# Glazing robot with vacuum lifter

**Who needs it**
Glazing contractors and hire firms set heavy panes on open building sites with a crew of two. They want a walk-behind machine that picks up a pane, carries it and places it.

**Handling the pane**
- 600 kg at the shortest reach; 100 kg at 1.2 m further out
- Pane centre up to 3.3 m above the ground
- From lying flat to upright; 90° in its own plane; 80° to the left or right
- Fine placing with the wheels standing: 80 mm sideways in all, 8° each way in the pane's plane
- Full-load panes measure 1.1 × 1.9 m or more; smaller, lighter ones must be held too

**Getting about**
- Outdoors, in rain, on soft ground
- 3.5 km/h empty; 6 % ramps with the full pane
- Without a pane: through a 1.1 × 2.1 m opening, and no longer than 3.1 m
- 1,200 kg at most in use and 800 kg on a trailer, with nothing over 25 kg to lift by hand when loading it
- 24 V battery, a day's work per charge, overnight charging from 230 V

**Safety**
- EN 13155: two vacuum circuits, each holding twice the load alone
- Warns, and stops movements that make tipping worse, before it tips
- Powered movements hold when power fails
- No leak may put oil on the glass

**Business**
- 60 machines a year
- Middle price: hire firms compare it with a crane by the day
- Wearing parts replaceable in a hirer's workshop
- The maker is a general machine builder with machining, welding, sheet and tube work, painting and electrical assembly. Foundries, forges, moulders, gear cutters and board makers supply it.

The designer's answer:

**600 kg ahead of the wheels**

The pane has to reach a wall, so it hangs ahead of every support. With the boom drawn in, its face lies at most 930 mm ahead of the front axle. That gives 600 × 9.81 × 0.93 = 5.5 kN m, which takes 4.2 kN off rear wheels 1,290 mm behind. Props ahead of the axle would stand where the wall or the pane must be. I therefore balance the load with weight at the tail.

**Ballast that one person can lift**

A solid block would break the 25 kg limit. Twenty laser-cut plates, 19 mm thick and about 20 kg each, hang on two bars, ten a side. Their 402 kg sits about 1,190 mm behind the front axle and puts 3.6 kN on the rear tyres. I estimate the whole empty rear load at 6.1 kN. Without the plates the machine would tip at about 350 kg.

**Drive under the pane, steer under the hands**

With a full pane the rear tyres keep only about 1.9 kN. A 6 % ramp needs 1,580 × 9.81 × 0.06 = 0.93 kN. At a grip of 0.6 they could pull 1.1 kN, but on wet ground, at 0.4, only 0.76 kN. So the front axle drives: a bought 24 V, 2 kW transaxle rated at 370 N m on tyres of 228 mm radius pulls 1.6 kN. Its spring brake gives 600 N m, or 2.6 kN. The twin rear wheels steer by tiller. Turf tyres are meant for soft ground; how far the front ones sink under 6.8 kN each has to be tested.

Two folding legs carry rollers 53 mm above level ground. They are meant to catch the machine if a front wheel drops.

**1.2 m of reach in a short machine**

The outer boom tube is about 1,300 mm long. A single stage with 1,200 mm of travel would leave about 100 mm of overlap. Two stages of 900 and 500 mm keep 384 and 830 mm.

The square tubes measure 121, 102 and 83 mm, with 6.35 mm walls in S355. They slide on shimmed acetal pads. With the full pane drawn in, the inner tube carries 5.9 kN × 890 mm at the next tube's mouth: 5.2 kN m over 42,000 mm³ is 125 MPa. A pane swung sideways adds 2.15 kN m of torsion, about 29 MPa.

**Lifting without oil**

Hydraulics would be compact, but a burst hose on the boom would spray the glass. Electric screw actuators with load brakes do the work instead.

- **Lift:** two of 25 kN. Level, the pane asks 5.9 kN × 2.06 m = 12.1 kN m; at a 564 mm lever the pair gives 28. At the top the lever falls to 318 mm and the pair gives 15.9 kN m, while the drawn-in pane asks 7.6. Gas struts help.
- **Telescopes:** 26 and 10 kN. Pad friction governs. At a coefficient of 0.2 I estimate needs of 25.6 and 9.9 kN, which is tight. With the added cups both need stronger actuators.

**Half a turn at the head**

An actuator acting directly on the head would run out of lever within a half turn. Two rockers and two couplers carry its stroke to the head and keep at least 80 mm of lever. An upright pane asks 5.9 kN × 0.48 m = 2.8 kN m. The 30 kN actuator gives 3.8 at its least lever under that load. With the boom at its top and the head turned right down, 80 mm gives 2.4 kN m, while the pane asks 2.0 and the yoke a little more. A full pane is therefore laid flat with the boom low.

Swinging sideways and turning in the plane are done by hand, with 16 mm plungers locking every 45°. A dog stops the yoke just past half a turn each way, so the hoses cannot wind up.

**The last few millimetres**

Driving to and fro will not place a pane. The chassis slides 50 mm each way on two hard bars above the axle. About 13.6 kN on bronze at 0.15 friction asks 2 kN; the actuator gives 4.5. A second small actuator trims the yoke by 10° each way with 765 N m. A full pane gripped 100 mm off centre asks 589, and presses the sleeve's bushes with 73 kN in all; at a friction of 0.08 that takes another 190. This is slightly too much, so a stronger actuator must go in.

**Holding the glass**

Six 330 mm cups seal on about 302 mm. At 0.6 bar and a friction of 0.5 they hold 12.9 kN of upright pane, 2.2 times the load. Each circuit feeds a diagonal pair and one middle cup, so the pane stays held about its middle if the other fails. One circuit alone holds 8.1 kN at 0.75 bar. That is only 1.37 times 600 kg. Ten cups would give 2.3, but at 0.6 bar even ten give only 1.8, so before release there must be twelve, which three abreast still fit a 1.1 m pane: six a circuit hold the 12.9 kN above, if wet glass still gives a friction of 0.5, which has to be tested. The ballast already allows for their weight; telescopes, tilt drive, front tyres and load chart still have to be worked out for it.

Crossbars and cups slide to other stations for small panes, and unused cups unplug.

**Feeling the tail go light**

Load cells with length and angle sensors could calculate tipping, at the price of electronics and calibration. The rear wheels show it directly. A spring over the kingpin, 85 N/mm and compressed 7 mm, pushes the tail up with 597 N. When the rear load falls to about 1.1 kN, the tail has risen 2 mm and a switch opens. Lamp and buzzer warn, and only the telescopes may draw in.

With ten plates a side this still comes before the machine tips, but no longer at the load chart: drawn in at about 687 kg instead of 600, and fully out 80 kg × 1,190 / 2,355 = 40 kg above the chart's 125. The telescopes, tight as they are, may fail to draw in such a load. Before release a stronger spring must bring the trip back to the chart, once that is worked out for the added cups.

**Sixty a year**

This volume does not repay casting patterns or press tools. Frames are laser-cut plate and sawn tube, welded in jigs. Where alignment matters most, as in the head and the lift lugs, bores are finished after welding. The chassis is too large to bore, so its bronze bushes are bedded in resin on a mandrel. Boom, linkage and leg pins are turned 42CrMo4. Most steel parts are painted or zinc coated.

Wheels, transaxle, actuators, cups, pumps and batteries are bought.

**Power, hoses and cables**

Two 12 V, 100 Ah batteries sit low in the tub. A relay board reverses the actuators. Hoses and cables cross the telescopes in one energy chain of 75 mm bend radius, carried by a tray and a sliding rest. Only the second telescope's motor cable returns from the last section in an open loop.

**Building and servicing**

The welded chassis gets its bushes, reservoirs, electrics and batteries first, then axle and wheels. The kingpin goes up from below, and the tail's own weight compresses the spring. Battery cover, legs, boom, lift actuators, inner sections, head and yoke follow, then hoses, hood and ballast. Last, a test load sets the overload switch. The front pads and their shims come out at the tube mouths; those at the tails need the section pulled out. The battery cover lifts off with the control box shut.

**Check against the brief**

The changes called for before release are not in the model yet: it still has six cups, the weaker overload spring, the telescope and trim actuators and the legs as calculated here, and no switches to keep the yoke off the wheels.

- **600 kg drawn in:** met for tipping with the boom about level, by an estimate still to be tested. With eight plates a side the trip would come at 603 kg at the longest drawn-in reach, counted at the pane's face. A pane 50 mm thick has its middle 25 mm further out and would trip at about 587 kg there. The ninth and tenth plates a side add 80 kg × 1,190 / 955 = 100 kg, which makes 687. The added cups and their holders will take about 37 of that.
- **100 kg at 1.2 m further:** to be tested; the chart allows 125 kg at 1.4 m.
- **Height:** met, 3.68 m with up to 125 kg. A full pane, drawn in, reaches 2.53 m; whether heavier panes must go to 3.3 m has to be asked of the buyer.
- **Flat to upright, turn, swing:** met, with 180° in the plane and 90° sideways. A pane is picked up face down with the boom no more than 9° above level; a full one, drawn in, must lie above the hood, about 0.5 m up.
- **Fine placing:** 10° met for a full pane gripped at its middle. The axle gives 100 mm; how squarely the tail follows is to be tested.
- **Pane size:** met; the cups span 930 × 1,686 mm, and three abreast will take 3 × 330 = 990 mm of the 1,100.
- **Outdoors, soft ground:** to be tested.
- **Speed:** met, 4 km/h against 3.5 (2,330 / 50 turns a minute × 1.43 m).
- **6 % ramp:** pull and brake met on firm ground, where rolling adds about 0.5 kN to the 0.93; stability to be tested. The tail may lift facing down about 15 %, so the pane stays uphill and the drive creeps at 1 km/h.
- **Opening and length:** met. 940 mm wide over the crossbars, at least 990 once three cups sit abreast, about 1.9 m high with the boom 10° down, 2.77 m long.
- **Mass:** estimated at 980 kg, and 580 without plates; the added cups and their holders will bring about 40 kg more; to be weighed. Plates met, at 20 kg.
- **Day's work, overnight charge:** to be tested. Both pumps running for eight hours take 40 of 100 Ah.
- **EN 13155:** missed for an upright pane above about 410 kg at 0.75 bar, or 330 kg at 0.6 bar, where the warning comes.
- **Tipping stop:** to be tested with the test load.
- **Holding without power:** met by a load brake in every actuator and the wheel brake, 2.6 kN against 0.93 on the ramp.
- **No oil on the glass:** met; there are no hydraulics, and the gas struts, with their little damping oil, stand behind the front axle. The transaxle's gear oil lies under the hood, below the pane.
- **Workshop repair:** met for pads, pressed bushes, wheels and actuators; the bushes bedded in resin need a mandrel to renew, which the maker must supply with the spares.
- **Price:** not costed; parts and hours have to be priced and set against a crane's day rate.

Other weak spots: low and drawn in, the yoke can meet the front wheels, so the boom must run out first. Nothing enforces that yet: position switches on lift, tilt and both telescopes must stop each of these movements short of the wheels. A pane swung sideways lies 365 mm off centre, inside the tyre's edge, and must travel ahead of or above that tyre. No built-in stop could allow for every size of pane, so the operator has to watch the gap and let go of the button in time. A yellow label glued to the pendant's side, beside the buttons, says so, and the housing is ABS because glue would not hold on polypropylene; the overrun has to be tested. If a front wheel drops under such a pane, a leg roller takes about 5 kN, and the leg's root sees 5 kN × 726 mm / 10,700 mm³ = 340 MPa. In S355 that is a catch, with almost nothing left over. The sum leaves out the jolt of the drop, so a sure catch is missed. Before release the force of landing after a 53 mm fall has to be worked out, and leg, lugs and pin must be made strong enough to take it; a drop with a test load has to show that they are.

design.py (build123d, millimetres) builds the pieces and their assembly, and ends with product, the parts list, where each made piece names the folder of its shop programs. Its other words: bodies: what moves as one, the first standing still; joins: how the copies of a body hold; joints: a tree, each at 0 in the pose drawn; stops: copies that meet at the end of a range; loops: pins that close a linkage; followers: pushed along until they touch; rolls: how it runs on the floor; springs: their two ends; order: each copy with the way it comes from, and how far; show: about six seconds of the product at work; along: threaded on before the wire is fixed; pushed: stays until it is moved on; yearly: how many are made in a year; spec: the ratings, loads, sizes and flows of such a product; drives: what moves each axis; tools: tool points with their payload; harnesses: wires and cables with their ends, holds and runs, cut to length. Part 1 of 6:

FILE: design.py
"""Walk-behind glazing robot for panes to 600 kg: counterbalanced carrier, two-stage boom, six-cup vacuum yoke."""

import copy
import functools
import math

from build123d import *


# ---------------------------------------------------------------- sizes

RIGHT, LEFT, FRONT, BACK, UP, DOWN = (1, 0, 0), (-1, 0, 0), (0, 1, 0), (0, -1, 0), (0, 0, 1), (0, 0, -1)
SIDES = (-1, 1)

T1, T2, T3, T5, T6, T10, T13, T16, T19, T38 = 1.21, 1.9, 3.04, 4.76, 6.35, 9.53, 12.7, 15.88, 19.05, 38.1
PIN, BIG_PIN, SMALL_PIN, REACH_PIN, PIN_PLAY, END_PLAY = 20, 25, 16, 30, 0.06, 0.6
PIN_ENDS = {SMALL_PIN: (12, 1.75, 19, 23.812, 8), PIN: (16, 2, 24, 28.575, 9), BIG_PIN: (20, 1.5, 29, 34.925, 8), REACH_PIN: (20, 1.5, 29, 34.925, 8)}  # thread, pitch, its length, hexagon, head
RELIEFS = {1.5: 2.5, 1.75: 4, 2: 4}  # by pitch
EYE, LUG_GAP, BUSH_FLANGE, FORK_PLAY, SHIM, PLUG_WELD = 26, 27, 1.5, 0.9, 1.2, 10

# Wheels
WHEELBASE, FRONT_R, FRONT_WIDTH, FRONT_X, FRONT_SEAT = 1290, 228, 196, 325, 101
REAR_R, REAR_WIDTH, REAR_X, REAR_SEAT = 188, 152, 103, 76
HUB_FACE, HUB_SPIGOT, HUB_CIRCLE, HUB_FLANGE, RIM_DISC = 312, 66.5, 112, 142, 4  # 5 x M12 on PCD 112
REAR_HUB_IN, REAR_HUB_OUT, AXLE_D, BEARING_D, BEARING_W, BEARING_FIT = 40, 140, 25, 52, 15, 0.015  # seats of 6205 bearings

# Chassis
TUB_X, TUB_Z, TUB_WALL, TUB_CORNER, TUB_REAR, TUB_FRONT = 206, 131.5, 165.1, 485, 379, 1040
FLOOR = TUB_Z + T5
TUB_TOP = FLOOR + TUB_WALL
CROSS_TUBE, CROSS_Y = (69.85, TUB_WALL, T6, 10), 831.2
BAY_Y = CROSS_Y + CROSS_TUBE[0] / 2
NOSE_X, NOSE_NECK = 147, 273
MAST_TUBE, MAST_LEAN, MAST_LENGTH, MAST_Y = (114.3, 165.1, T6, 12), 10, 1100, 358.5
MAST_X, MAST_FACE = MAST_TUBE[0] / 2, MAST_TUBE[1] / 2
PIVOT_HOLE, PIVOT_BEVEL, PIVOT_SHIM = 45, 4, 1.5  # the pivot boss's weld lies sunk in a vee
BEAM_TUBE, BEAM_Z, BEAM_END = (114.3, 203.2, T6, 12), 465, -168
BEAM_TOP = BEAM_Z + BEAM_TUBE[1]
BOSS_D, BOSS_BORE, BOSS_LENGTH, BAR_D = 63.5, 44.45, 31.75, 38.1  # seats of 1 1/2 inch bronze bushes
BOND_GAP, BAR_HOLE = 0.4, 41  # resin round each of these bushes, and the hole whose rim it stands on
WEIGHT_BARS, WEIGHT_BAR_Z, WEIGHT_BAR_D, WEIGHT_BAR_X = (-77, 258), 582, 31.75, 306
WEIGHTS, WEIGHT_X = 10, 83
WEIGHT_HOLE, WEIGHT_SLOT = 33, 41  # the slot takes up the welded bars' pitch
WEIGHT_OUT = WEIGHT_X + WEIGHTS * T19
RETAINER, LINCH_PIN, LINCH_HOLE, LINCH_HEAD = 18, 6, 6.5, 14  # each retainer is faced to suit its pack
LINCH_X = WEIGHT_OUT + RETAINER + LINCH_PIN / 2
COVER_TOP, COVER_HEM, COVER_REAR, COVER_FRONT, COVER_SCREWS, COVER_SCREW_Z = 415, 276, 396, 735, (520, 705), 289
HOOD_R, HOOD_X, HOOD_SLOPE, HOOD_NOSE, HOOD_Z, HOOD_SCREW_Y, HOOD_LIP = 279, 155, 33, 52, 378, 915, 90
GUARD_R, GUARD_Y, GUARD_NOSE, GUARD_OUT, APRON_IN = 266, 1005, 36, 345, 100
GUIDE_BARS, GUIDE_Z, CARRIER_X, SHIFT = (WHEELBASE - 90, WHEELBASE + 90), 385, 200, 50
GUARD_SCREWS = [(WHEELBASE + y, 440) for y in (-60, 60)]
SADDLE_X, SADDLE_Z, SADDLE_HOLES, SADDLE_LENGTH, MOTOR_OFFSET = 174, 44, 80, 106, 124
HALF_SHAFT_D, AXLE_TUBE_D, AXLE_END_D = 40, 70, 100
SHIFT_Y, SHIFT_Z, SHIFT_BASE, SHIFT_ROD = 1110, 247, 104, -170

# Steering and tiller
STEER, STEER_LOCK, DISC_R = 4, 80, 208
PEG_R, PEG_D, DOWEL_D, DOWEL_LENGTH = 48, 25.4, 12, 55
THRUST_H = 19.05
DISC_TOP = BEAM_Z - BOSS_LENGTH - THRUST_H
DISC_Z = DISC_TOP - T19
KINGPIN_ROOT, KINGPIN_SEAT, KINGPIN_SLOT = 80, 38, 38.4  # its depth in the upright, the disc's bore, and the upright's slot, which the welder dresses to the pin
DISC_HOLDS, DISC_HOLD_D = [(0, s * 85) for s in SIDES], 7  # screws hold the disc here while it is bored
KINGPIN_Z, PEG_Z = DISC_Z - KINGPIN_ROOT, DISC_Z + PLUG_WELD
FOOT, FOOT_Z, FOOT_REAR, FOOT_FRONT, KINGPIN_TOP = 57.15, 704, -208, 42, 775  # the kingpin can drop 4 mm, which frees the overload switch
STEM_TUBE, STEM_Y, STEM_LEAN, STEM_TOP = (FOOT, 63.5, T5, 7), -172, 11, 1040
STEM_LENGTH = (STEM_TOP - FOOT_Z - FOOT) / math.cos(math.radians(STEM_LEAN))
STEM_SCREWS = [(x, z) for x in (-16, 16) for z in (52, 258)]
HEAD_SCREWS, HOLDER_SCREWS = [(x, -325) for x in (-18, 18)], [(-217, 1000), (-221, 1020)]
STEM_SIDE_SCREWS, FOOT_PLATE, FOOT_PLATE_SCREWS = [(-14, z) for z in (60, 190)], (-152, 22), (-142, 12)
SHELF_Z, SWITCH_Z, SWITCH_Y, SWITCH_SCREW, LAMP_AT = 815, 845, 22, 870, 978

# Support legs
LEG_X, LEG_Y, LEG_TUBE, LEG_Z, LEG_ROOT_H, LEG_ROOT = 235, 965, (38.1, 57.15, T5, 7), 232, 68, 31.75
LEG_SLOPE, LEG_KNEE, LEG_TIP, LEG_LUG_R, LEG_POST = 13, 570, 678, 52, (28, 27)
TOE_Z = LEG_Z - (LEG_KNEE - LEG_ROOT) * math.tan(math.radians(LEG_SLOPE))
LEG_GAP = LEG_ROOT_H + 2 * BUSH_FLANGE + FORK_PLAY
LATCH_AT, LATCH_TAIL, LATCH_TAIL_R, LATCH_GUIDE, LATCH_PLAY, BUFFER_Y = (98, 274), (160, 272), 10, (56, 86), 0.5, 560
LATCH_SPRING_X, LATCH_SPRING_D, LATCH_SPRING_WIRE, LATCH_SPRING_FREE, LATCH_SHOULDER = 117, 9, 0.8, 38, 20
ROLLER_D, ROLLER_W, ROLLER_HUB, ROLLER_BORE, ROLLER_COLLAR = 110, 58, 52, 25.5, 25

# Boom: u runs along it from the pivot, w is square to it
PIVOT, BOOM_ANGLE, LIFT_RANGE, BOOM_W = (155, 1170), 9, (-28, 46), 172
OUTER_TUBE, MIDDLE_TUBE, FLY_TUBE = [(size, size, T6, 12) for size in (120.65, 101.6, 82.55)]
OUTER_X, MIDDLE_X, FLY_X = OUTER_TUBE[0] / 2, MIDDLE_TUBE[0] / 2, FLY_TUBE[0] / 2
OUTER_U, MIDDLE_U, FLY_U = (-258, 1040), (186, 1600), (700, 2215)
REACH_RANGE, FLY_RANGE = (-430, 470), (-430, 70)
BOOM_TOP, CHEEK_X = BOOM_W + OUTER_X, OUTER_X + T10
PAD, PAD_WIDTHS, PAD_LIP, PAD_SCREWS, PAD_SCREW_UP, COLLAR_RIM, PUCK_U = 2.15, (76, 56), 8, (-16, 16), 17.7, 17, 40
PAD_SHIM, PAD_HOLE, COLLAR_PLAY, COLLAR_AHEAD = 0.61, 8.5, 1, 1.5  # shims of 0 to 1.52 suit each pad to the tubes as rolled, and take up wear
STRIP, STRIP_IN, STUD_D, STUD_H, STUD_Y = (20, 78), 21, 9.7, 6, 25
LIFT_BASE, LIFT_TOP, LIFT_X, GAS_X, LIFT_BODY, GAS_BODY, GAS_D, BRACE_AT = (796, 385), (544, 238), 111.55, 179.8, 790, 742, 35, 428
LIFT_LUGS = (LIFT_X - LUG_GAP / 2 - T13, LIFT_X + LUG_GAP / 2, TUB_X - T13)
WING_U, WING_W, BRACE_SCREWS = 590, 268, (-146, 9)
REACH_BASE, REACH_ROD, REACH_W, REACH_BODY, CLAMP_U, CLAMP_X = -30, 1516, 277, 1075, 985, 43
FLY_BASE, FLY_ROD, FLY_W, FLY_BODY, FLY_MOUNT = 600, 2132, 22, 1046, [(1574, 72), (1620, 72)]
VALVE_U, TAIL_SCREW_X, TRAY_SCREW_X, BRIDGE_X, BRIDGE_U = -218, 44, 17.5, 114, 548
CHAIN_X, TRAY_U, TRAY_W, TRAY_SCREWS, CHAIN_TOP, CHAIN_SCREWS = -121, (730, 1520), 188, (760, 980), 374, (1520, 1800)
TRAY_X, TRAY_H, TRAY_WALL, REST_U, REST_WALL, REST_SCREWS = 35, 26, 1060, (1150, 1870), 1680, (1520, 1560)
REST_W, REST_SCREW_W, REST_RAMP = 174, 159, 20
CHAIN_SECTION, CHAIN_BAR, CHAIN_PITCH, CHAIN_ENDS, CHAIN_TIES, CHAIN_BEND = (56, 26), 1.8, 30, (970, 1510), (955, 1485), 1810
CHAIN_R, CHAIN_LOW = 75, TRAY_W + T2 + CHAIN_SECTION[1] / 2
CHAIN_HIGH = CHAIN_LOW + 2 * CHAIN_R
CHAIN_END_SCREWS = [(CHAIN_X + s * 20, CHAIN_ENDS[1] + u) for s in SIDES for u in (0, 24)]

# Tilt linkage, in the boom's frame; the lever's pin in the head's frame
TILT_AT, ROCKER_AT, ROCKER_TOP, ROCKER_ROD, TILT_BASE, TILT_LEVER = (2440, 122), (2311, 172), (2424, 481), (2372, 458), (1492, 448), (116, 104)
TILT_RANGE, TILT_BODY = (-90, 90), 565
FLUSH_PIN, COLLAR_D, CROSS_PIN = 78, 36, 5

# Head and yoke: y runs from the tilt pivot toward the glass
SLEW_Y, POST_W, POST_L, INDEX_R, INDEX_RIM, INDEX_GAP = 115, 50.8, 82.55, 92, 114, 1
POST_X = POST_W / 2
BLOCK_W, BLOCK_H, BLOCK_Y = 88.9, 101.6, (181, 251)
POST_H = BLOCK_H - 2 * BUSH_FLANGE - FORK_PLAY
INDEX_TOP = -BLOCK_H / 2 - T16 - INDEX_GAP
LOCK_SEAT = INDEX_TOP - T13 - INDEX_GAP - T16
SLEEVE_D, SPINDLE_D, HUB_WALL, SPINDLE_CAP = 65, 45, 2.5, 8
SPINDLE_FIT, SPINDLE_HEAD, SPINE_HOLE = 0.04, (53, 6), 45.5
LEVER_Y = BLOCK_Y[1] + HUB_WALL + 0.2
SLEEVE_Y = BLOCK_Y[0] - 10.2
DISC_Y, YOKE_DISC_R, YOKE_INDEX_R = LEVER_Y + T13 + HUB_WALL + 0.2, 120, 95
YOKE_LOCK, DOG_X, DOG_D, DOG_SHANK, DOG_H, YOKE_TOOTH = 145, 133, 20, 14, 14, 16
ROTATION_RANGE = (-181, 181)  # a degree past the last stations, so that the plunger finds them
DOG_SWING, DOG_PLAY = 9.1, 0.3  # degrees each way from the middle of its slot
SPINDLE_Y = SLEEVE_Y - HUB_WALL - 0.2
TRIM_BASE, TRIM_ROD, TRIM_RANGE = (95, -400), (185, 0), (-10, 10)
TRIM_Y = BLOCK_Y[1] - T13 - EYE / 2 - 1
SPINE_TUBE, BAR_TUBE, SPINE_SLEEVE, BAR_SLEEVE = (57.15, 57.15, T5, 8), (50.8, 50.8, 3, 6), (66.675, 66.675, 3.96, 8), (60.325, 60.325, 3.96, 8)  # sleeves of telescoping tube, inside seam scarfed
SPINE_LENGTH, BAR_LENGTH, BAR_Z, CUP_X, BAR_HOLES, MID_CUPS = 1500, 940, 678, 300, (95, 300, 405), (315, -205)
SPINE_Y = DISC_Y + T16 + SPINE_TUBE[0] / 2
BAR_Y = SPINE_Y + SPINE_SLEEVE[0] / 2 + BAR_TUBE[0] / 2
CUP_D, CUP_Y, CUP_H, STALK_D, STALKS, MANIFOLD_Z = 330, 425, 55, 31.75, (80, 120), -560
LOCK_HOLE, LOCK_Z, SPARE_STATIONS = 10.2, -34, (560, 440, -315, -440)
INDEX_PIN, INDEX_HOLE, PLUNGER_THREAD, PLUNGER_LIFT = 16, 16.27, 24, {"slew": 25, "rotation": 16}

# Electrics and vacuum
BATTERY = (306, 173, 211)  # the largest case of BCI group 27, 225 over its terminals
BATTERY_Y = [CROSS_Y - CROSS_TUBE[0] / 2 - k * (BATTERY[1] + 0.2) for k in (1.5, 0.5)]
BATTERY_FOAM, BATTERY_PAD = 10, 7  # free and squeezed: it takes up the tolerance of cases and bay
BATTERY_WALL = BATTERY_Y[0] - BATTERY[1] / 2 - BATTERY_PAD - T6
ISOLATOR_AT, ISOLATOR_D, ISOLATOR_DEPTH, ISOLATOR_SCREW = (735, 245), 44, 30, 31
BOX_X, BOX_Y, BOX_H, BOX_LID = 170, (490, 680), 72, 18
BOARD, BOARD_T, BOARD_Y, BOARD_Z = (326, 96), 2, 579, COVER_TOP + 11
BOARD_HOLES = [(x, y) for x in (-157, -52, 52, 157) for y in (-42, 42)]
BOX_SCREWS = [(x, y) for x in (-140, 140) for y in (515, 650)]
LID_SCREWS = [(x, y) for x in (-161, 161) for y in (499, 671)]
BOOM_GLAND, LIFT_GLANDS, CORD_X, GLAND_Z = 80, (-32, 0), -72, COVER_TOP + 20
FUSE_PEGS = [(sum(LIFT_GLANDS) / 2, 13.1), (129, -17.1)]  # locate the holders of the lift and reach fuses
ENTRY, ENTRY_BORE, ENTRY_PLATES = (46, 28), 16, [(s * 78, 657) for s in SIDES]
TANK_X, TANK_Y, TANK_INLET, TANK_OUTLET, TANK_SCREWS = 25, 49.5, 240, 865, (295, 835)
PORT_HOLE, PORT_SEAL, ELBOW_RISE = 28, 1.5, 6  # the fittings pass through the mast's wall and seal on the reservoirs
CHARGER_AT, CHARGER_SCREWS = 570, (445, 695)
PUMP_X, BAY_MID, BAY_SCREWS, CONTROLLER_X, CONTACTOR_X = 100, 950, (-66, 66), 24, -43

# Cable ways, and the screws of the cable clips
ELBOW_H, ELBOW_LEG, STEM_SOCKET, MAST_SOCKET, SWITCH_GLAND = 25, 26, 25, (16, 598), 902
VALVE_GLAND, VALVE_CLIP, SOUNDER_AT = (-45, 915), (-135, 150), (-20, 870)
LAMP_SCREW, LAMP_FOOT = 24, 7
MAST_EXIT, EXIT_D, NECK_HOLE, CLINCH_HOLES = 180, 45, (0, -228, 25), {4: 5.4, 6: 8.8}
JUNCTION_AT, JUNCTION = (312, 226), (64, 76, 34)
JUNCTION_SCREWS, JUNCTION_HOLE = [(JUNCTION_AT[0] + s * 18, JUNCTION_AT[1] - 46) for s in SIDES], (300, 251)
MAST_CLIPS, BOOM_CLIPS, MIDDLE_CLIP = [(36, 640), (-6, 930)], [(-21, 480), (-26, 590)], (1545, 175)
FLY_CLIPS, BULKHEAD_CLIPS = [(1545, 338), (1690, 325), (1950, 340), (2140, 112)], [(24, 140), (-112, 145)]
CROSS_CLIP, SPINE_CLIPS = (-19, CROSS_Y + 19), [(-12, -90), (-12, 150)]

S235, S355, DC01, ALLOY, ALU, POM = "mild steel S235", "structural steel S355", "steel DC01", "alloy steel 42CrMo4", "aluminium 6061-T6", "acetal (POM)"
GALVANISED, SHAFTING = "galvanised steel DX51D", "hardened shaft steel"
RED, BLACK, ZINC, ORANGE, GREY = "#dc121c paint", "#141517 paint", "zinc steel", "#f0532c plastic", "#c9ced4 plastic"

# Frames of the sub-assemblies
MAST = Pos(0, MAST_Y, FLOOR) * Rot(MAST_LEAN, 0, 0)
AXLE = Pos(0, WHEELBASE, FRONT_R)
STEERING = Rot(0, 0, STEER)
STEM = Pos(0, STEM_Y, FOOT_Z + FOOT) * Rot(STEM_LEAN, 0, 0)
BOOM = Pos(0, *PIVOT) * Rot(BOOM_ANGLE, 0, 0)
HEAD = Pos((BOOM * Pos(0, *TILT_AT)).position)


# ---------------------------------------------------------------- sketches and features


def sin(degrees):
    return math.sin(math.radians(degrees))


def cos(degrees):
    return math.cos(math.radians(degrees))


def tan(degrees):
    return math.tan(math.radians(degrees))


def spot(frame, *point):
    """Where a point of that frame lies."""
    return tuple((frame * Pos(*point)).position)


def heading(frame, way):
    """Where a direction of that frame points."""
    return tuple(round(v, 12) for v in ((frame * Pos(*way)).position - frame.position).normalized())


def pierced(edges, holes, windows):
    face = Face(Wire(edges))
    face = face if face.normal_at().Z > 0 else -face
    cuts = [Face(Wire.make_circle(d / 2, Plane((x, y, 0)))) for x, y, d in holes] + list(windows)
    return face.cut(*cuts).faces()[0] if cuts else face


def chained(arcs):
    """Edges through corners that are one point each, or the three points of an arc."""
    edges = []
    for arc, following in zip(arcs, arcs[1:] + arcs[:1]):
        if len(arc) == 3:
            edges.append(Edge.make_three_point_arc(*arc))
        if (arc[-1] - following[0]).length > 1e-6:
            edges.append(Edge.make_line(arc[-1], following[0]))
    return edges


def outline(corners, holes=(), windows=()):
    """A sketch through corners (x, y) or (x, y, radius), less holes (x, y, d) and windows."""
    points, arcs = [Vector(*c[:2]) for c in corners], []
    for k, (corner, point) in enumerate(zip(corners, points)):
        if len(corner) < 3 or not corner[2]:
            arcs.append([point])
            continue
        before, after = (points[k - 1] - point).normalized(), (points[(k + 1) % len(points)] - point).normalized()
        half, radius = before.get_angle(after) / 2, corner[2]
        crown = point + (before + after).normalized() * (radius / sin(half) - radius)
        arcs.append([point + before * radius / tan(half), crown, point + after * radius / tan(half)])
    return pierced(chained(arcs), holes, windows)


def lobes(circles, holes=(), windows=()):
    """A sketch that wraps circles (x, y, radius) anticlockwise; a negative radius is a hollow, 0 a corner."""
    normals, arcs = [], []
    for (x0, y0, r0), (x1, y1, r1) in zip(circles, circles[1:] + circles[:1]):
        normals.append(math.atan2(y1 - y0, x1 - x0) - math.acos((r0 - r1) / math.hypot(x1 - x0, y1 - y0)))
    for k, (x, y, r) in enumerate(circles):
        start = normals[k - 1]
        turn = (normals[k] - start) % math.tau - (math.tau if r < 0 else 0)
        arcs.append([Vector(x + r * math.cos(start + turn * f), y + r * math.sin(start + turn * f)) for f in ((0, 0.5, 1) if r else (0,))])
    return pierced(chained(arcs), holes, windows)


def panel(x0, x1, y0, y1, radius=0, holes=(), windows=()):
    return outline([(x0, y0, radius), (x1, y0, radius), (x1, y1, radius), (x0, y1, radius)], holes, windows)


def centred(w, h, radius=0, holes=(), windows=()):
    return panel(-w / 2, w / 2, -h / 2, h / 2, radius, holes, windows)


def disc(d, holes=(), windows=()):
    return pierced([Edge.make_circle(d / 2)], holes, windows)


def mirrored(half):
    """Corners of the right half, and their images."""
    return half + [(-c[0], *c[1:]) for c in reversed(half)]


def hollow(w, h, wall, radius):
    """The section of a box tube."""
    return centred(w, h, radius, windows=[centred(w - 2 * wall, h - 2 * wall, radius - wall)])


def folded(path, t):
    """The section of bent sheet: it lies left of the path, whose corners give the inside radius."""
    points = [Vector(*c[:2]) for c in path]
    ways = [(b - a).normalized() for a, b in zip(points, points[1:])]
    near, far = [], []
    for corner, point, a, b in zip(path, points, ways[:1] + ways, ways + ways[-1:]):
        beside = point + Vector(-a.Y - b.Y, a.X + b.X) * t / (1 + a.dot(b))
        radii = (0, 0) if len(corner) < 3 else (corner[2] + t, corner[2]) if a.cross(b).Z > 0 else (corner[2], corner[2] + t)
        near.append((point.X, point.Y, radii[0]))
        far.append((beside.X, beside.Y, radii[1]))
    return outline(near + far[::-1])


def along_x(sketch, x0, x1, mode=Mode.ADD):
    """Extrudes a sketch in (y, z)."""
    extrude(Plane.YZ.offset(x0) * sketch, x1 - x0, dir=RIGHT, mode=mode)


def along_y(sketch, y0, y1, mode=Mode.ADD):
    """Extrudes a sketch in (x, z)."""
    extrude(Plane.XZ.offset(-y0) * sketch, y1 - y0, dir=FRONT, mode=mode)


def along_z(sketch, z0, z1, mode=Mode.ADD):
    extrude(Plane.XY.offset(z0) * sketch, z1 - z0, dir=UP, mode=mode)


def boss(d, start, way, length, mode=Mode.ADD):
    extrude(Plane(start, z_dir=way) * disc(d), length, dir=way, mode=mode)


def drill(d, start, way, depth):
    boss(d, start, way, depth, Mode.SUBTRACT)


PITCH = {3: 0.5, 4: 0.7, 5: 0.8, 6: 1, 8: 1.25, 10: 1.5, 12: 1.75, 16: 2, 20: 2.5}


def tap(d, start, way, depth):
    """A blind thread, with its core hole three pitches deeper."""
    drill(d, start, way, depth)
    drill(round(d - PITCH[d] + 0.001, 1), start, way, depth + 3 * PITCH[d])


def turned(profile, at=Location(), mode=Mode.ADD):
    """Revolves corners (radius, z) about z."""
    revolve(at * (Plane.XZ * outline(profile)), Axis.Z.located(at), mode=mode)


def ring(d, bore, length, edge=0.5):
    """The profile of a sleeve with broken edges."""
    r, b = d / 2, bore / 2
    return [(b + edge, 0), (r - edge, 0), (r, edge), (r, length - edge), (r - edge, length), (b + edge, length), (b, length - edge), (b, edge)]


def sawn(section, length, start=0, end=0):
    """A length of stock along z; each end rises toward +y at its angle."""
    reach = 150
    along_z(section, -reach * bool(start), length + reach * bool(end))
    if start:
        split(bisect_by=Plane((0, 0, 0), z_dir=(0, -sin(start), cos(start))), keep=Keep.TOP)
    if end:
        split(bisect_by=Plane((0, 0, length), z_dir=(0, -sin(end), cos(end))), keep=Keep.BOTTOM)


def ground_bar(length):
    """The profile of a ground bar with a lead-in at each end."""
    r = (BAR_D - PIN_PLAY) / 2
    return [(r - 0.4, 0), (r, 1.5), (r, length - 1.5), (r - 0.4, length)]


def over_wheel(radius, angle, run=0):
    """(y, z) on a circle about the front axle, at an angle ahead of its top, and so far on along the tangent."""
    return WHEELBASE + radius * sin(angle) + run * cos(angle), FRONT_R + radius * cos(angle) - run * sin(angle)


def on_slope(radius, y=None, z=None):
    """The point at y or z on the tangent that runs down behind that circle."""
    y0, z0 = over_wheel(radius, -HOOD_SLOPE)
    return (y, z0 + (y - y0) * tan(HOOD_SLOPE)) if z is None else (y0 + (z - z0) / tan(HOOD_SLOPE), z)


def crown(radius, nose):
    """The corner whose radius follows that circle from the slope to the nose's angle."""
    return (*over_wheel(radius / cos((nose + HOOD_SLOPE) / 2), (nose - HOOD_SLOPE) / 2), radius)


def on_mast(y, z):
    """(y, z) in the mast's frame."""
    return spot(MAST.inverse(), 0, y, z)[1:]


def mast_back(z):
    return MAST_Y - (z - FLOOR) * tan(MAST_LEAN) - MAST_FACE / cos(MAST_LEAN)


# ---------------------------------------------------------------- strokes of the linkages


def swung(point, about, angle):
    x, y = point[0] - about[0], point[1] - about[1]
    return about[0] + x * cos(angle) - y * sin(angle), about[1] + x * sin(angle) + y * cos(angle)


def bearing(a, b):
    return math.degrees(math.atan2(b[1] - a[1], b[0] - a[0]))


def strut(base, ends, drawn):
    """An actuator's length as it stands, and the range of its stroke."""
    strokes = [math.dist(base, end) - math.dist(base, drawn) for end in ends]
    return math.dist(base, drawn), [min(strokes), max(strokes)]


def steps(limits):
    return range(limits[0], limits[1] + 1)


LEVER_PIN = spot(BOOM.inverse() * HEAD, 0, *TILT_LEVER)[1:]
COUPLER = math.dist(ROCKER_TOP, LEVER_PIN)


def rocker_angle(tilt):
    pin, arm = swung(LEVER_PIN, TILT_AT, tilt), math.dist(ROCKER_AT, ROCKER_TOP)
    span = math.dist(ROCKER_AT, pin)
    return bearing(ROCKER_AT, pin) + math.degrees(math.acos((arm**2 + span**2 - COUPLER**2) / (2 * arm * span))) - bearing(ROCKER_AT, ROCKER_TOP)


LIFT_PIN = spot(BOOM, 0, *LIFT_TOP)[1:]
LIFT_LENGTH, LIFT_STROKE = strut(LIFT_BASE, [swung(LIFT_PIN, PIVOT, a) for a in steps(LIFT_RANGE)], LIFT_PIN)
TILT_LENGTH, TILT_STROKE = strut(TILT_BASE, [swung(ROCKER_ROD, ROCKER_AT, rocker_angle(a)) for a in steps(TILT_RANGE)], ROCKER_ROD)
TRIM_LENGTH, TRIM_STROKE = strut(TRIM_BASE, [swung(TRIM_ROD, (0, 0), a) for a in steps(TRIM_RANGE)], TRIM_ROD)

# ---------------------------------------------------------------- list of pieces

PIECES = {}


def name_of(make):
    return make.__name__.removeprefix("make_").replace("_", " ").capitalize()


def listed(**facts):
    def enter(make):
        PIECES[name_of(make)] = facts if "bought" in facts else {"folder": make.__name__.removeprefix("make_"), **facts}
        return functools.cache(make)

    return enter


def made(material, finish, **more):
    return listed(material=material, finish=finish, **more)


def bought(name, finish=None, material=None, grams=None, **more):
    return listed(bought=name, **{key: value for key, value in dict(finish=finish, material=material, grams=grams).items() if value}, **more)


def thread(d, start, way, length, male=False, pitch=None):
    return {"male": male, "d": d, "pitch": pitch or PITCH[d], "from": list(start), "to": list(Vector(start) + Vector(way) * length)}


# ---------------------------------------------------------------- chassis

TUB_CHAMFER = TUB_X - (TUB_CORNER - TUB_REAR)
BAY_HOLES = [(x, BAY_MID + y) for x in (-PUMP_X, CONTROLLER_X, CONTACTOR_X, PUMP_X) for y in BAY_SCREWS]


@made(S235, BLACK)
def make_tub_floor():
    edge = mirrored([(MAST_X + 8, 267, 8), (MAST_X + 8, TUB_REAR, 4), (TUB_CHAMFER, TUB_REAR, 14), (TUB_X, TUB_CORNER, 14), (TUB_X, TUB_FRONT, 14)])
    drains = [(s * 175, y, 10) for s in SIDES for y in (740, 950)]
    with BuildPart() as part:
        extrude(outline(edge, [(x, y, 6) for x, y in BAY_HOLES + [(s * STRAP_X, STRAP_Y) for s in SIDES]] + drains, [panel(-52, 52, MAST_Y, MAST_Y + 80, 4)]), T5)
    return part.part


def tub_side(s):
    path = [(MAST_X, TUB_REAR), (TUB_CHAMFER, TUB_REAR, 8), (TUB_X, TUB_CORNER, 8), (TUB_X, TUB_FRONT, 8), (NOSE_X, TUB_FRONT)]
    with BuildPart() as part:
        extrude(folded(path, T6), TUB_WALL)
        for y in COVER_SCREWS:
            drill(6, (TUB_X, y, COVER_SCREW_Z - FLOOR), LEFT, T6)
        drill(6, (TUB_X, BUFFER_Y, 30), LEFT, T6)
        if s < 0:
            mirror(about=Plane.YZ, mode=Mode.REPLACE)
        else:
            for d, y in ((ISOLATOR_D + 1, 0), (6, -ISOLATOR_SCREW), (6, ISOLATOR_SCREW)):
                drill(d, (TUB_X, ISOLATOR_AT[0] + y, ISOLATOR_AT[1] - FLOOR), LEFT, T6)
    return part.part


@made(S235, BLACK)
def make_left_tub_side():
    return tub_side(-1)


@made(S235, BLACK)
def make_right_tub_side():
    return tub_side(1)


@made(S355, BLACK)
def make_cross_member():
    with BuildPart() as part:
        sawn(hollow(*CROSS_TUBE), 2 * (TUB_X - T6))
        drill(10, (CROSS_TUBE[0] / 2, -50, TUB_X - T6), LEFT, T6)  # vent
        drill(6, (CROSS_CLIP[1] - CROSS_Y, TUB_WALL / 2, CROSS_CLIP[0] + TUB_X - T6), BACK, T6)
    return part.part


@made(S355, BLACK)
def make_nose_plate():
    """Reaches over the axle to the guide bars; its back is sunk to let the aprons pass"""
    low = GUARD_R - 8
    edge = [(BAY_Y, FLOOR), (1050, FLOOR, 5), (1050, NOSE_NECK, 40), (1150, NOSE_NECK, 20), (1240, 332, 60), (1520, 332, 10), over_wheel(HOOD_R, HOOD_NOSE, HOOD_LIP - 10)]
    edge += [over_wheel(HOOD_R, HOOD_NOSE, 20), (*over_wheel(low, HOOD_NOSE, 20), 7), crown(low, HOOD_NOSE), (*on_slope(low, y=982), 7), (982, HOOD_Z, 3), (BAY_Y, HOOD_Z, 3)]
    y, z = over_wheel(HOOD_R, HOOD_NOSE, 55)
    windows = [panel(890, 945, 175, 285, 15), panel(1248, 1334, 368, 448, 25), outline([(1425, 352, 8), (1500, 352, 8), (1425, 430, 8)])]
    with BuildPart() as part:
        extrude(outline(edge, [(bar, GUIDE_Z, BAR_HOLE) for bar in GUIDE_BARS], windows), T13)
        tap(6, (HOOD_SCREW_Y, HOOD_Z, T13 / 2), BACK, 12)
        tap(6, (y, z, T13 / 2), (-sin(HOOD_NOSE), -cos(HOOD_NOSE), 0), 12)
    return part.part


@made(S235, BLACK)
def make_bulkhead():
    with BuildPart() as part:
        extrude(panel(T13 - NOSE_X, NOSE_X - T13, 0, TUB_WALL, 0, [(*at, 6) for at in BULKHEAD_CLIPS]), T5)
    return part.part


@made(S235, BLACK)
def make_battery_stop():
    """Welded on the side away from the batteries"""
    with BuildPart() as part:
        extrude(panel(-55, 55, 0, 25), T6)
    return part.part


TIE_X = TUB_X - (TUB_CORNER - BATTERY_WALL) - T6 * math.sqrt(2)


@made(S235, BLACK)
def make_battery_wall():
    """Stands astride the mast's toe"""
    with BuildPart() as part:
        extrude(outline(mirrored([(MAST_X + 6, 40, 6), (MAST_X + 6, 0), (TIE_X, 0), (TIE_X, TUB_WALL)])), T6)
    return part.part


@made(S355, BLACK)
def make_mast_tie():
    """With the battery wall it closes a box that takes the mast's moment to the tub's sides"""
    rear, front = TUB_REAR + T6, mast_back(TUB_TOP - T6) + MAST_TUBE[1] / cos(MAST_LEAN)
    with BuildPart() as part:
        extrude(outline(mirrored([(MAST_X, front), (MAST_X, rear), (TIE_X - BATTERY_WALL + rear, rear, 8), (TIE_X, BATTERY_WALL)])), T6)
    return part.part


@made(S235, BLACK)
def make_leg_rib():
    """Backs the tub's wall behind the leg lugs; water passes its cut corner"""
    x = TUB_X - T6
    with BuildPart() as part:
        extrude(outline([(NOSE_X, 12), (NOSE_X + 12, 0), (x, 0), (x, TUB_WALL), (NOSE_X, TUB_WALL)]), T10)
    return part.part


@made(S235, BLACK)
def make_deck():
    with BuildPart() as part:
        extrude(outline([(NOSE_X, BAY_Y), (TUB_X - 2, BAY_Y), (TUB_X - 2, TUB_FRONT - 2, 12), (NOSE_X, TUB_FRONT - 2)]), T3)
    return part.part


@made(S355, BLACK)
def make_mast():
    with BuildPart() as part:
        sawn(hollow(*MAST_TUBE), MAST_LENGTH, start=-MAST_LEAN)
        drill(PIVOT_HOLE, (-MAST_X, *on_mast(*PIVOT)), RIGHT, 2 * MAST_X)
        drill(32, (-MAST_X, *on_mast(WEIGHT_BARS[1], WEIGHT_BAR_Z)), RIGHT, 2 * MAST_X)
        drill(PORT_HOLE, (-MAST_X, TANK_Y, TANK_OUTLET), RIGHT, 2 * MAST_X)
        drill(16, (-MAST_X, *MAST_SOCKET), RIGHT, T6)
        drill(12, (0, -MAST_FACE, SWITCH_GLAND), FRONT, T6)
        drill(13, (0, -MAST_FACE, LAMP_AT), FRONT, T6)
        drill(12, (MAST_X, *VALVE_GLAND), LEFT, T6)
        drill(13, (MAST_X, *SOUNDER_AT), LEFT, T6)
        drill(EXIT_D, (0, MAST_FACE, MAST_EXIT), BACK, T6)
        drill(6, (MAST_X, *MAST_CLIPS[0]), LEFT, T6)
        drill(6, (MAST_CLIPS[1][0], MAST_FACE, MAST_CLIPS[1][1]), BACK, T6)
        for s in SIDES:
            vee = [(0, 0), (PIVOT_HOLE / 2 + PIVOT_BEVEL, 0), (PIVOT_HOLE / 2, PIVOT_BEVEL), (0, PIVOT_BEVEL)]
            turned(vee, Pos(s * MAST_X, *on_mast(*PIVOT)) * Rot(0, -s * 90, 0), Mode.SUBTRACT)
            drill(PORT_HOLE, (s * TANK_X, MAST_FACE, TANK_INLET), BACK, T6)
            for z in TANK_SCREWS:
                drill(9, (s * TANK_X, MAST_FACE, z), BACK, T6)
            drill(6, (s * 12, -MAST_FACE, SWITCH_SCREW), FRONT, T6)
            drill(4, (s * LAMP_SCREW, -MAST_FACE, LAMP_AT), FRONT, T6)
            drill(4, (MAST_X, SOUNDER_AT[0] + s * LAMP_SCREW, SOUNDER_AT[1]), LEFT, T6)
        for z in CHARGER_SCREWS:
            drill(6, (0, MAST_FACE, z), BACK, T6)
    return part.part


@made(S235, BLACK)
def make_mast_cap():
    with BuildPart() as part:
        extrude(centred(MAST_TUBE[0] - 6, MAST_TUBE[1] - 6, 9), T3)
    return part.part


PIVOT_BOSS = MAST_TUBE[0]


@made(S355, BLACK)
def make_pivot_boss():
    """Ends flush with the mast; its welds are dressed flat, so that the boom's cheeks pass over them"""
    r, b, bevel = PIVOT_HOLE / 2 - 0.1, BIG_PIN / 2 + BUSH_FLANGE, PIVOT_BEVEL - 1
    end = [(b, 0.5), (b + 0.5, 0), (r - bevel, 0), (r, bevel)]
    with BuildPart() as part:
        turned(end + [(radius, PIVOT_BOSS - z) for radius, z in reversed(end)])
    return part.part


BEAM_LENGTH = mast_back((BEAM_Z + BEAM_TOP) / 2) - BEAM_END


@made(S355, BLACK)
def make_rear_beam():
    with BuildPart() as part:
        sawn(hollow(*BEAM_TUBE), BEAM_LENGTH, end=-MAST_LEAN)
        drill(BAR_HOLE, (0, -BEAM_TUBE[1] / 2, -BEAM_END), FRONT, BEAM_TUBE[1])
        drill(32, (-MAST_X, WEIGHT_BAR_Z - (BEAM_Z + BEAM_TOP) / 2, WEIGHT_BARS[0] - BEAM_END), RIGHT, 2 * MAST_X)
    return part.part


TAIL_WEIGHT, TAIL_WEIGHTS = (88.9, 177.8, 140), (BEAM_END + 4, 24)
TAIL_WEIGHT_Z = BEAM_Z + T6 + TAIL_WEIGHT[1] / 2


@made(S235, BLACK)
def make_tail_weight():
    """Two fill the rear beam: the part of the counterweight that stays on the machine"""
    with BuildPart() as part:
        sawn(centred(*TAIL_WEIGHT[:2]), TAIL_WEIGHT[2])
        drill(34, (-TAIL_WEIGHT[0] / 2, WEIGHT_BAR_Z - TAIL_WEIGHT_Z, WEIGHT_BARS[0] - TAIL_WEIGHTS[0]), RIGHT, TAIL_WEIGHT[0])
    return part.part


RING_X, RING_Z = 38, 640


@made(S235, BLACK)
def make_rear_panel():
    with BuildPart() as part:
        extrude(panel(-60, 60, BEAM_Z - 1, BEAM_TOP + 1, 16, [(s * RING_X, RING_Z, 8) for s in SIDES]), T10)
    return part.part


@bought("bolt-on lashing ring 10 kN", ZINC, S235, 240)
def make_lashing_ring():
    with BuildPart() as part:
        with Locations(Pos(0, 0, 30) * Rot(90, 0, 0)):
            Torus(23, 5.5)
        extrude(centred(2 * RING_X + 24, 30, 10, [(s * RING_X, 0, 9) for s in SIDES]), 8)
    return part.part


@made(S355, BLACK)
def make_bush_boss():
    with BuildPart() as part:
        turned(ring(BOSS_D - 1.5, BOSS_BORE + BOND_GAP, BOSS_LENGTH))
    return part.part


@bought("solid bronze bush with graphite plugs 1 1/2 x 1 3/4 x 1 1/4 inch", "bronze", "phosphor bronze", 105)
def make_bronze_bush():
    with BuildPart() as part:
        turned(ring(BOSS_BORE, BAR_D, BOSS_LENGTH))
    return part.part


@made(S355, BLACK)
def make_steering_stop():
    """A sector under the beam; the peg on the disc meets its ends"""
    end = [swung((-PEG_D / 2, r), (0, 0), STEER_LOCK - 180) for r in (41, 56)]
    with BuildPart() as part:
        extrude(outline(mirrored([(41, 41, 30), end[0], end[1], (54, 58, 30)])), T13)
    return part.part


@made(S355, BLACK)
def make_lift_lug():
    y, z = LIFT_BASE
    with BuildPart() as part:
        extrude(lobes([(y + 10, TUB_TOP, 0), (y + 61, TUB_TOP, 0), (y, z, 22), (y - 14, z - 50, -20)], [(y, z, PIN)]), T13)
    return part.part


@made(S355, BLACK)
def make_shift_lug():
    """Hooks under the nose plate"""
    reach, under = NOSE_X - T13 - SHIFT_BASE, NOSE_NECK - SHIFT_Z
    edge = [(-17, -17, 16), (24, -17, 16), (reach + T13, under - 10, 8), (reach + T13, under), (reach, under), (reach, 95), (reach - 10, 95), (-17, 40, 20)]
    with BuildPart() as part:
        extrude(outline(edge, [(0, 0, SMALL_PIN)]), T6)
    return part.part


@made(S355, BLACK)
def make_weight_bar():
    with BuildPart() as part:
        sawn(disc(WEIGHT_BAR_D), 2 * WEIGHT_BAR_X)
        for s in SIDES:
            drill(LINCH_HOLE, (0, WEIGHT_BAR_D / 2, WEIGHT_BAR_X + s * LINCH_X), BACK, WEIGHT_BAR_D)
    return part.part


@made(S235, BLACK)
def make_weight_spacer():
    with BuildPart() as part:
        turned(ring(56, WEIGHT_BAR_D + 0.75, WEIGHT_X - MAST_X, 1))
    return part.part


@made(S235, RED)
def make_counterweight():
    edge = [(-192, 449, 14), (191, 449, 110), (234, 328, 10), (393, 328, 18), (293, 680, 22), (-192, 680, 22)]
    with BuildPart() as part:
        slot = Pos(WEIGHT_BARS[1], WEIGHT_BAR_Z) * centred(WEIGHT_SLOT, WEIGHT_HOLE, 16)
        extrude(outline(edge, [(WEIGHT_BARS[0], WEIGHT_BAR_Z, WEIGHT_HOLE)], [slot, panel(15, 159, 632, 660, 13)]), T19)
    return part.part


@made(S235, "blackened steel")
def make_weight_retainer():
    with BuildPart() as part:
        turned(ring(56, WEIGHT_BAR_D + 0.75, RETAINER, 1))
    return part.part


LINCH = "linch pin DIN 11023 6 x 42 with spring ring"


@bought(LINCH, ZINC, "steel C45", 14)
def make_linch_pin():
    """The bar runs along x; the flat of the head lies on the retainer."""
    r, top = LINCH_PIN / 2, WEIGHT_BAR_D / 2
    with BuildPart() as part:
        turned([(0, top - 42), (r, top - 42, 1.5), (r, top), (0, top)])
        along_z(panel(-r, 8, -LINCH_HEAD / 2, LINCH_HEAD / 2, 1), top, top + 9)
    return part.part


@bought(LINCH, ZINC, "spring steel", 8)
def make_linch_ring():
    """Hinged in the pin's head, it snaps down over the bar's end."""
    r, wire = 20, 1.7
    with BuildPart() as part:
        with Locations(Pos(5, 0, r - wire - WEIGHT_BAR_D / 2 - 0.2) * Rot(0, 90, 0)):
            Torus(r, wire)
        extrude(centred(20, LINCH_HEAD), 2 * r, mode=Mode.SUBTRACT)
    return part.part


COVER_X = TUB_X + T2


@made(DC01, BLACK)
def make_battery_cover():
    """The top, with skirts down its sides and its two slanted corners."""
    r, drop = 2, COVER_TOP - COVER_HEM
    x, corner = COVER_X - T2 - r, TUB_CORNER + r * tan(22.5)
    slant = corner - COVER_REAR
    skirt = folded([(0, -T2), (r, -T2, r), (r, -drop)], T2)
    ways = [Pos(*at) * centred(ENTRY[0] + 10, ENTRY[1] + 10, 8) for at in ENTRY_PLATES] + [panel(-12, 12, COVER_REAR - 20, COVER_REAR + 34, 10)]
    with BuildPart() as part:
        extrude(Pos(x, corner + 3, 0) * (Plane.XZ * skirt), COVER_FRONT - corner - 3, dir=FRONT)
        extrude(Pos(x - 2, corner - 2, 0) * Rot(0, 0, -45) * (Plane.XZ * skirt), (slant - 6) * math.sqrt(2), dir=(-1, -1, 0))
        for y in COVER_SCREWS:
            drill(7, (COVER_X, y, COVER_SCREW_Z - COVER_TOP), LEFT, T2)
        mirror(about=Plane.YZ)
        along_z(outline(mirrored([(x - slant, COVER_REAR), (x, corner), (x, COVER_FRONT)]), [(*at, CLINCH_HOLES[4]) for at in BOX_SCREWS], ways), -T2, 0)
    return part.part


@made(S235, BLACK)
def make_hood():
    path = [(COVER_FRONT - 15, HOOD_Z), (*on_slope(HOOD_R, z=HOOD_Z), 4), crown(HOOD_R, HOOD_NOSE), over_wheel(HOOD_R, HOOD_NOSE, HOOD_LIP)]
    with BuildPart() as part:
        along_x(folded(path, T1), -HOOD_X, HOOD_X)
        for s in SIDES:
            along_z(panel(s * 56, s * 200, 600, BAY_Y - 4, 15), 300, 400, Mode.SUBTRACT)  # its tail passes between the lift lugs
            drill(7, (s * (NOSE_X - T13 / 2), HOOD_SCREW_Y, HOOD_Z), UP, T1)
            drill(7, (s * (NOSE_X - T13 / 2), *over_wheel(HOOD_R, HOOD_NOSE, 55)), (0, sin(HOOD_NOSE), cos(HOOD_NOSE)), T1)
    return part.part


# ---------------------------------------------------------------- front axle and side shift

GUARD_X = CARRIER_X + T13 + T5 / 2


@made(SHAFTING, "chrome")
def make_guide_bar():
    with BuildPart() as part:
        turned([(0, 0), *ground_bar(2 * CARRIER_X), (0, 2 * CARRIER_X)])
        tap(16, (0, 0, 0), UP, 32)
        tap(16, (0, 0, 2 * CARRIER_X), DOWN, 32)
    return part.part

@made(S355, BLACK)
def make_carrier_plate():
    low = FRONT_R + SADDLE_Z - 5
    edge = [(1075, SHIFT_Z - 28, 10), (1150, SHIFT_Z - 28, 20), (1215, low, 40), (1350, low, 10), (1420, 350, 30), (1420, 420, 20), (1365, 460, 20), (1215, 460, 20), (1075, 330, 20)]
    windows = [outline([(WHEELBASE, 320, 14), (1342, 428, 14), (1238, 428, 14)]), outline([(1098, 288, 10), (1165, 288, 10), (1165, 378, 10), (1098, 318, 10)])]
    with BuildPart() as part:
        extrude(outline(edge, [(y, GUIDE_Z, 16.5) for y in GUIDE_BARS] + [(*at, 8) for at in GUARD_SCREWS], windows), T13)
    return part.part


@made(S355, BLACK)
def make_axle_shelf():
    with BuildPart() as part:
        extrude(panel(SADDLE_X - 20, CARRIER_X, -SADDLE_LENGTH / 2, SADDLE_LENGTH / 2, 0, [(SADDLE_X, s * SADDLE_HOLES / 2, 11) for s in SIDES]), T13)
    return part.part


@made(S355, BLACK)
def make_carrier_lug():
    reach = CARRIER_X + SHIFT_ROD
    with BuildPart() as part:
        extrude(lobes([(0, 0, 17), (-reach, 20, 0), (-reach, -20, 0)], [(0, 0, SMALL_PIN)]), T6)
    return part.part


def guard_section():
    return folded([on_slope(GUARD_R, y=GUARD_Y), crown(GUARD_R, GUARD_NOSE), over_wheel(GUARD_R, GUARD_NOSE, 45)], T2)


def mudguard(s):
    with BuildPart() as part:
        along_x(guard_section(), *sorted((s * (GUARD_X + 0.4), s * GUARD_OUT)))
        fillet([e for e in part.edges().group_by(Axis.X)[-(s > 0)] if e.length < 2 * T3], 30)
    return part.part


@made(S235, RED)
def make_left_mudguard():
    return mudguard(-1)


@made(S235, RED)
def make_right_mudguard():
    return mudguard(1)


@made(S235, RED)
def make_apron():
    with BuildPart() as part:
        along_x(guard_section(), 0, GUARD_X - 0.4 - APRON_IN)
    return part.part


@made(S235, RED)
def make_mudguard_web():
    low = 412
    with BuildPart() as part:
        start, end = on_slope(GUARD_R, z=low + 12), over_wheel(GUARD_R, GUARD_NOSE, 30)
        extrude(outline([(start[0], low), (end[0], low), end, crown(GUARD_R, GUARD_NOSE), start], [(*at, 9) for at in GUARD_SCREWS]), T5)
    return part.part


# With that pane slewed and shifted to one side, one wheel carries 1120 kg. The transaxle lies under the hood
TRANSAXLE = "transaxle 24 V 2000 W 100 A: magnet motor 2330 rpm, 50:1 gearbox with differential, 12 N m spring brake, axle load 2500 kg"
SADDLE_BOLTS = [(x * SADDLE_X, y * SADDLE_HOLES / 2, SADDLE_Z) for x in SIDES for y in SIDES]
HALF_SHAFT = [(0, -150), (HALF_SHAFT_D / 2, -150), (HALF_SHAFT_D / 2, -70), (32, -70), (32, -50), (HALF_SHAFT_D / 2, -50), (HALF_SHAFT_D / 2, -12)]


@bought(TRANSAXLE, "aluminium", "aluminium A356", 15500, threads=[thread(10, at, DOWN, 22) for at in SADDLE_BOLTS])
def make_transaxle_case():
    with BuildPart() as part:
        along_x(lobes([(0, 0, 86), (MOTOR_OFFSET, 0, 66)]), -115, -30)
        along_x(lobes([(0, 0, 94), (MOTOR_OFFSET, 0, 74)]), -80, -64)  # joint flanges
        for y, z in [swung((88, 0), (0, 0), a) for a in range(90, 271, 45)] + [(MOTOR_OFFSET + 8, s * 68) for s in SIDES]:
            boss(18, (-98, y, z), RIGHT, 52)
        boss(AXLE_TUBE_D, (25 - HUB_FACE, 0, 0), RIGHT, 2 * HUB_FACE - 50)
        boss(106, (-135, 0, 0), RIGHT, 125)
        for s in SIDES:
            boss(AXLE_END_D, (s * (HUB_FACE - 85), 0, 0), (s, 0, 0), 60)
            along_z(panel(s * SADDLE_X - 18, s * SADDLE_X + 18, -SADDLE_LENGTH / 2, SADDLE_LENGTH / 2, 4), 0, SADDLE_Z)
            room = [(r + 0.05 * bool(r), z + (0.1 if z > -60 else -0.1)) for r, z in HALF_SHAFT]
            turned(room + [(0, -11.9)], Pos(s * HUB_FACE, 0, 0) * Rot(0, s * 90, 0), Mode.SUBTRACT)
        for at in SADDLE_BOLTS:
            drill(10, at, DOWN, 22)
    return part.part


@bought(TRANSAXLE, "dark grey paint", S235, 13000)
def make_drive_motor():
    with BuildPart() as part:
        turned([(0, 0), (68, 0), (68, 12), (62, 12), (62, 125), (64, 125), (64, 168, 6), (54, 168), (54, 215, 6), (0, 215)], Pos(-30, MOTOR_OFFSET, 0) * Rot(0, 90, 0))
        along_z(panel(0, 75, MOTOR_OFFSET - 60, MOTOR_OFFSET - 10, 4), 20, 62)  # terminal block
    return part.part


HUB_BOLTS = [swung((HUB_CIRCLE / 2, 0), (0, 0), a) for a in range(0, 360, 72)]


@bought(TRANSAXLE, ZINC, "steel C45", 3500, threads=[thread(12, (*at, 0), DOWN, 12) for at in HUB_BOLTS])
def make_half_shaft():
    with BuildPart() as part:
        turned(HALF_SHAFT + [(HUB_FLANGE / 2, -12), (HUB_FLANGE / 2, 0), (HUB_SPIGOT / 2, 0), (HUB_SPIGOT / 2, 14, 3), (0, 14)])
        for at in HUB_BOLTS:
            drill(12, (*at, 0), DOWN, 12)
    return part.part


def both_flanks(half):
    return half + [(c[0], -c[1], *c[2:]) for c in reversed(half)]


def turf_tyre(r, width, seat, pitches, rows):
    """A carcass with staggered rows of chevron blocks."""
    w = width / 2
    long, wide = 0.39 * math.tau * r / pitches, 1.36 * w / rows
    half = wide / 2 - 2
    with BuildPart() as pitch:
        for row in range(rows + 2):
            z = (row - (rows + 1) / 2) * wide
            block = [(-long - 2, z - half), (long - 2, z - half), (long + 3, z), (long - 2, z + half), (-long - 2, z + half), (-long + 3, z)]
            if row in (0, rows + 1):
                inner, outer = z - math.copysign(half, z), math.copysign(w + 5, z)
                block = [(-long, inner), (long, inner), (long - 4, outer), (4 - long, outer)]
            turn = Rot(0, 0, row % 2 * 110 / pitches)
            extrude(turn * (Plane.YZ.offset(r - 45) * outline(block)), 50, dir=heading(turn, RIGHT))
        turned(both_flanks([(r - 36, 0.8 * w), (r - 36, w + 0.5), (r - 19, w - 2), (r - 9, 0.86 * w), (r - 4, rows * wide / 2), (r, wide / 2)]), Rot(0, 0, 180), Mode.INTERSECT)
    with BuildPart() as part:
        turned(both_flanks([(seat, 0.76 * w), (seat + 14, 0.76 * w), (seat + 32, w, 40), (r - 14, 0.96 * w, 22), (r - 7, 0.3 * w)]))
        add([copy.deepcopy(pitch.part).rotate(Axis.Z, k * 360 / pitches) for k in range(pitches)], clean=False)
    return part.part


def rim_band(width, seat):
    bead = 0.38 * width
    return both_flanks([(seat, bead), (seat + 13, bead), (seat + 15, bead + 7, 2), (seat + 9, bead + 7), (seat + 7, bead + 3), (seat - 3, bead + 3, 4), (seat - 3, bead - 14, 3), (seat - 13, bead - 22, 3)])


def tyre_valve(seat):
    """Leans outward from the rim's well."""
    turned([(0, -1), (6, -1), (6, 8), (4, 12), (4, 22), (5, 22), (5, 30, 1.5), (0, 30)], Pos(0, seat - 9, 22) * Rot(40, 0, 0))


FRONT_WHEEL, REAR_WHEEL = "five-bolt wheel with turf tyre 18 x 8.50-8, 10 ply, 1200 kg at walking pace", "wheel with turf tyre 15 x 6.00-6"


@bought(FRONT_WHEEL, "#2e2d2c rubber", "rubber", 6500)
def make_front_tyre():
    return turf_tyre(FRONT_R, FRONT_WIDTH, FRONT_SEAT, 32, 5)


@bought(FRONT_WHEEL, "#b9bcbd paint", S235, 3600)
def make_front_rim():
    with BuildPart() as part:
        turned(rim_band(FRONT_WIDTH, FRONT_SEAT))
        tyre_valve(FRONT_SEAT)
        along_z(disc(2 * FRONT_SEAT - 10, [(0, 0, HUB_SPIGOT + 0.2)] + [(*at, 13) for at in HUB_BOLTS]), HUB_FACE - FRONT_X, HUB_FACE - FRONT_X + RIM_DISC)
    return part.part


@bought(REAR_WHEEL, "#2e2d2c rubber", "rubber", 3600)
def make_rear_tyre():
    return turf_tyre(REAR_R, REAR_WIDTH, REAR_SEAT, 32, 3)


@bought(REAR_WHEEL, "#cfd0cc paint", S235, 2300)
def make_rear_rim():
    a, b, seat = REAR_HUB_IN - REAR_X, REAR_HUB_OUT - REAR_X, (BEARING_D - BEARING_FIT) / 2
    with BuildPart() as part:
        turned(rim_band(REAR_WIDTH, REAR_SEAT))
        tyre_valve(REAR_SEAT)
        hub = [(seat, b), (seat, b - BEARING_W), (23, b - BEARING_W), (23, a + BEARING_W), (seat, a + BEARING_W), (seat, a), (30, a)]
        turned(hub + [(30, 8), (REAR_SEAT - 6, 0), (REAR_SEAT - 6, 5), (30, 13, 6), (30, b)])
    return part.part


# ---------------------------------------------------------------- steering and tiller


@made(S355, RED)
def make_steering_upright():
    slot = [(KINGPIN_SLOT / 2, DISC_Z), (KINGPIN_SLOT / 2, KINGPIN_Z - 5, 5)]
    with BuildPart() as part:
        extrude(outline(mirrored([(130, 130, 22), (118, 268, 40), (135, 330, 40), (135, DISC_Z), *slot]), [(0, REAR_R, AXLE_D)]), T38)
    return part.part


@made(S355, RED)
def make_steering_disc():
    with BuildPart() as part:
        extrude(disc(2 * DISC_R, [(0, 0, KINGPIN_SEAT), (0, -PEG_R, PEG_D + 0.3)] + [(*at, DISC_HOLD_D) for at in DISC_HOLDS], [panel(-100, 100, -250, -200)]), T19)
    return part.part


@made(S355, "steel")
def make_kingpin():
    """Pressed through the disc, and welded into the upright's slot along both faces: no seam lies where it bends most"""
    length = KINGPIN_TOP - KINGPIN_Z
    with BuildPart() as part:
        turned([(0, 0), *ground_bar(length), (0, length)])
        tap(10, (0, 0, length), DOWN, 22)
        drill(DOWEL_D, (-BAR_D / 2, 0, FOOT_Z + FOOT / 2 - KINGPIN_Z), RIGHT, BAR_D)
    return part.part


@made(S355, RED)
def make_steering_peg():
    with BuildPart() as part:
        sawn(disc(PEG_D), BEAM_Z - 2 - PEG_Z)
    return part.part


AXLE_END = REAR_HUB_OUT - 1.5


@made(ALLOY, "steel")
def make_rear_axle():
    r = (AXLE_D + BEARING_FIT) / 2
    with BuildPart() as part:
        turned(both_flanks([(0, AXLE_END), (r - 1, AXLE_END), (r, AXLE_END - 1)]))
        for s in SIDES:
            tap(12, (0, 0, s * AXLE_END), (0, 0, -s), 28)
    return part.part


def spacer(d, bore, length):
    with BuildPart() as part:
        turned(ring(d, bore, length))
    return part.part


@made(S235, ZINC)
def make_axle_spacer():
    return spacer(33, AXLE_D + 0.5, REAR_HUB_IN - T38 / 2)


@made(S235, ZINC)
def make_bearing_spacer():
    return spacer(33, AXLE_D + 0.5, REAR_HUB_OUT - REAR_HUB_IN - 2 * BEARING_W)


END_WASHER = 6


@made(S235, ZINC)
def make_axle_cap():
    return spacer(33, 13, END_WASHER)


def washer(d, bore, t):
    with BuildPart() as part:
        extrude(disc(d, [(0, 0, bore)]), t)
    return part.part


@bought("BEARING 6205")
def make_wheel_bearing_inner_ring():
    return washer(33.6, AXLE_D, BEARING_W)


@bought("BEARING 6205")
def make_wheel_bearing_outer_ring():
    return washer(BEARING_D, 33.7, BEARING_W)


THRUST_BEARING = "banded thrust ball bearing 1 1/2 x 2 5/8 x 3/4 inch"


@bought(THRUST_BEARING, "steel", "bearing steel 100Cr6", 140)
def make_thrust_bearing_shaft_ring():
    return washer(66.7, BAR_D, THRUST_H / 2)


@bought(THRUST_BEARING, "steel", "bearing steel 100Cr6", 140)
def make_thrust_bearing_housing_ring():
    return washer(66.7, BAR_D + 0.4, THRUST_H / 2)


@made(S355, BLACK)
def make_tiller_foot():
    with BuildPart() as part:
        along_y(centred(FOOT, FOOT), FOOT_REAR, FOOT_FRONT)
        drill(BAR_D, (0, 0, FOOT / 2), DOWN, FOOT)
        drill(DOWEL_D, (-FOOT / 2, 0, 0), RIGHT, FOOT)
        for y in FOOT_PLATE_SCREWS:
            tap(4, (-FOOT / 2, y, 0), RIGHT, 8)
    return part.part
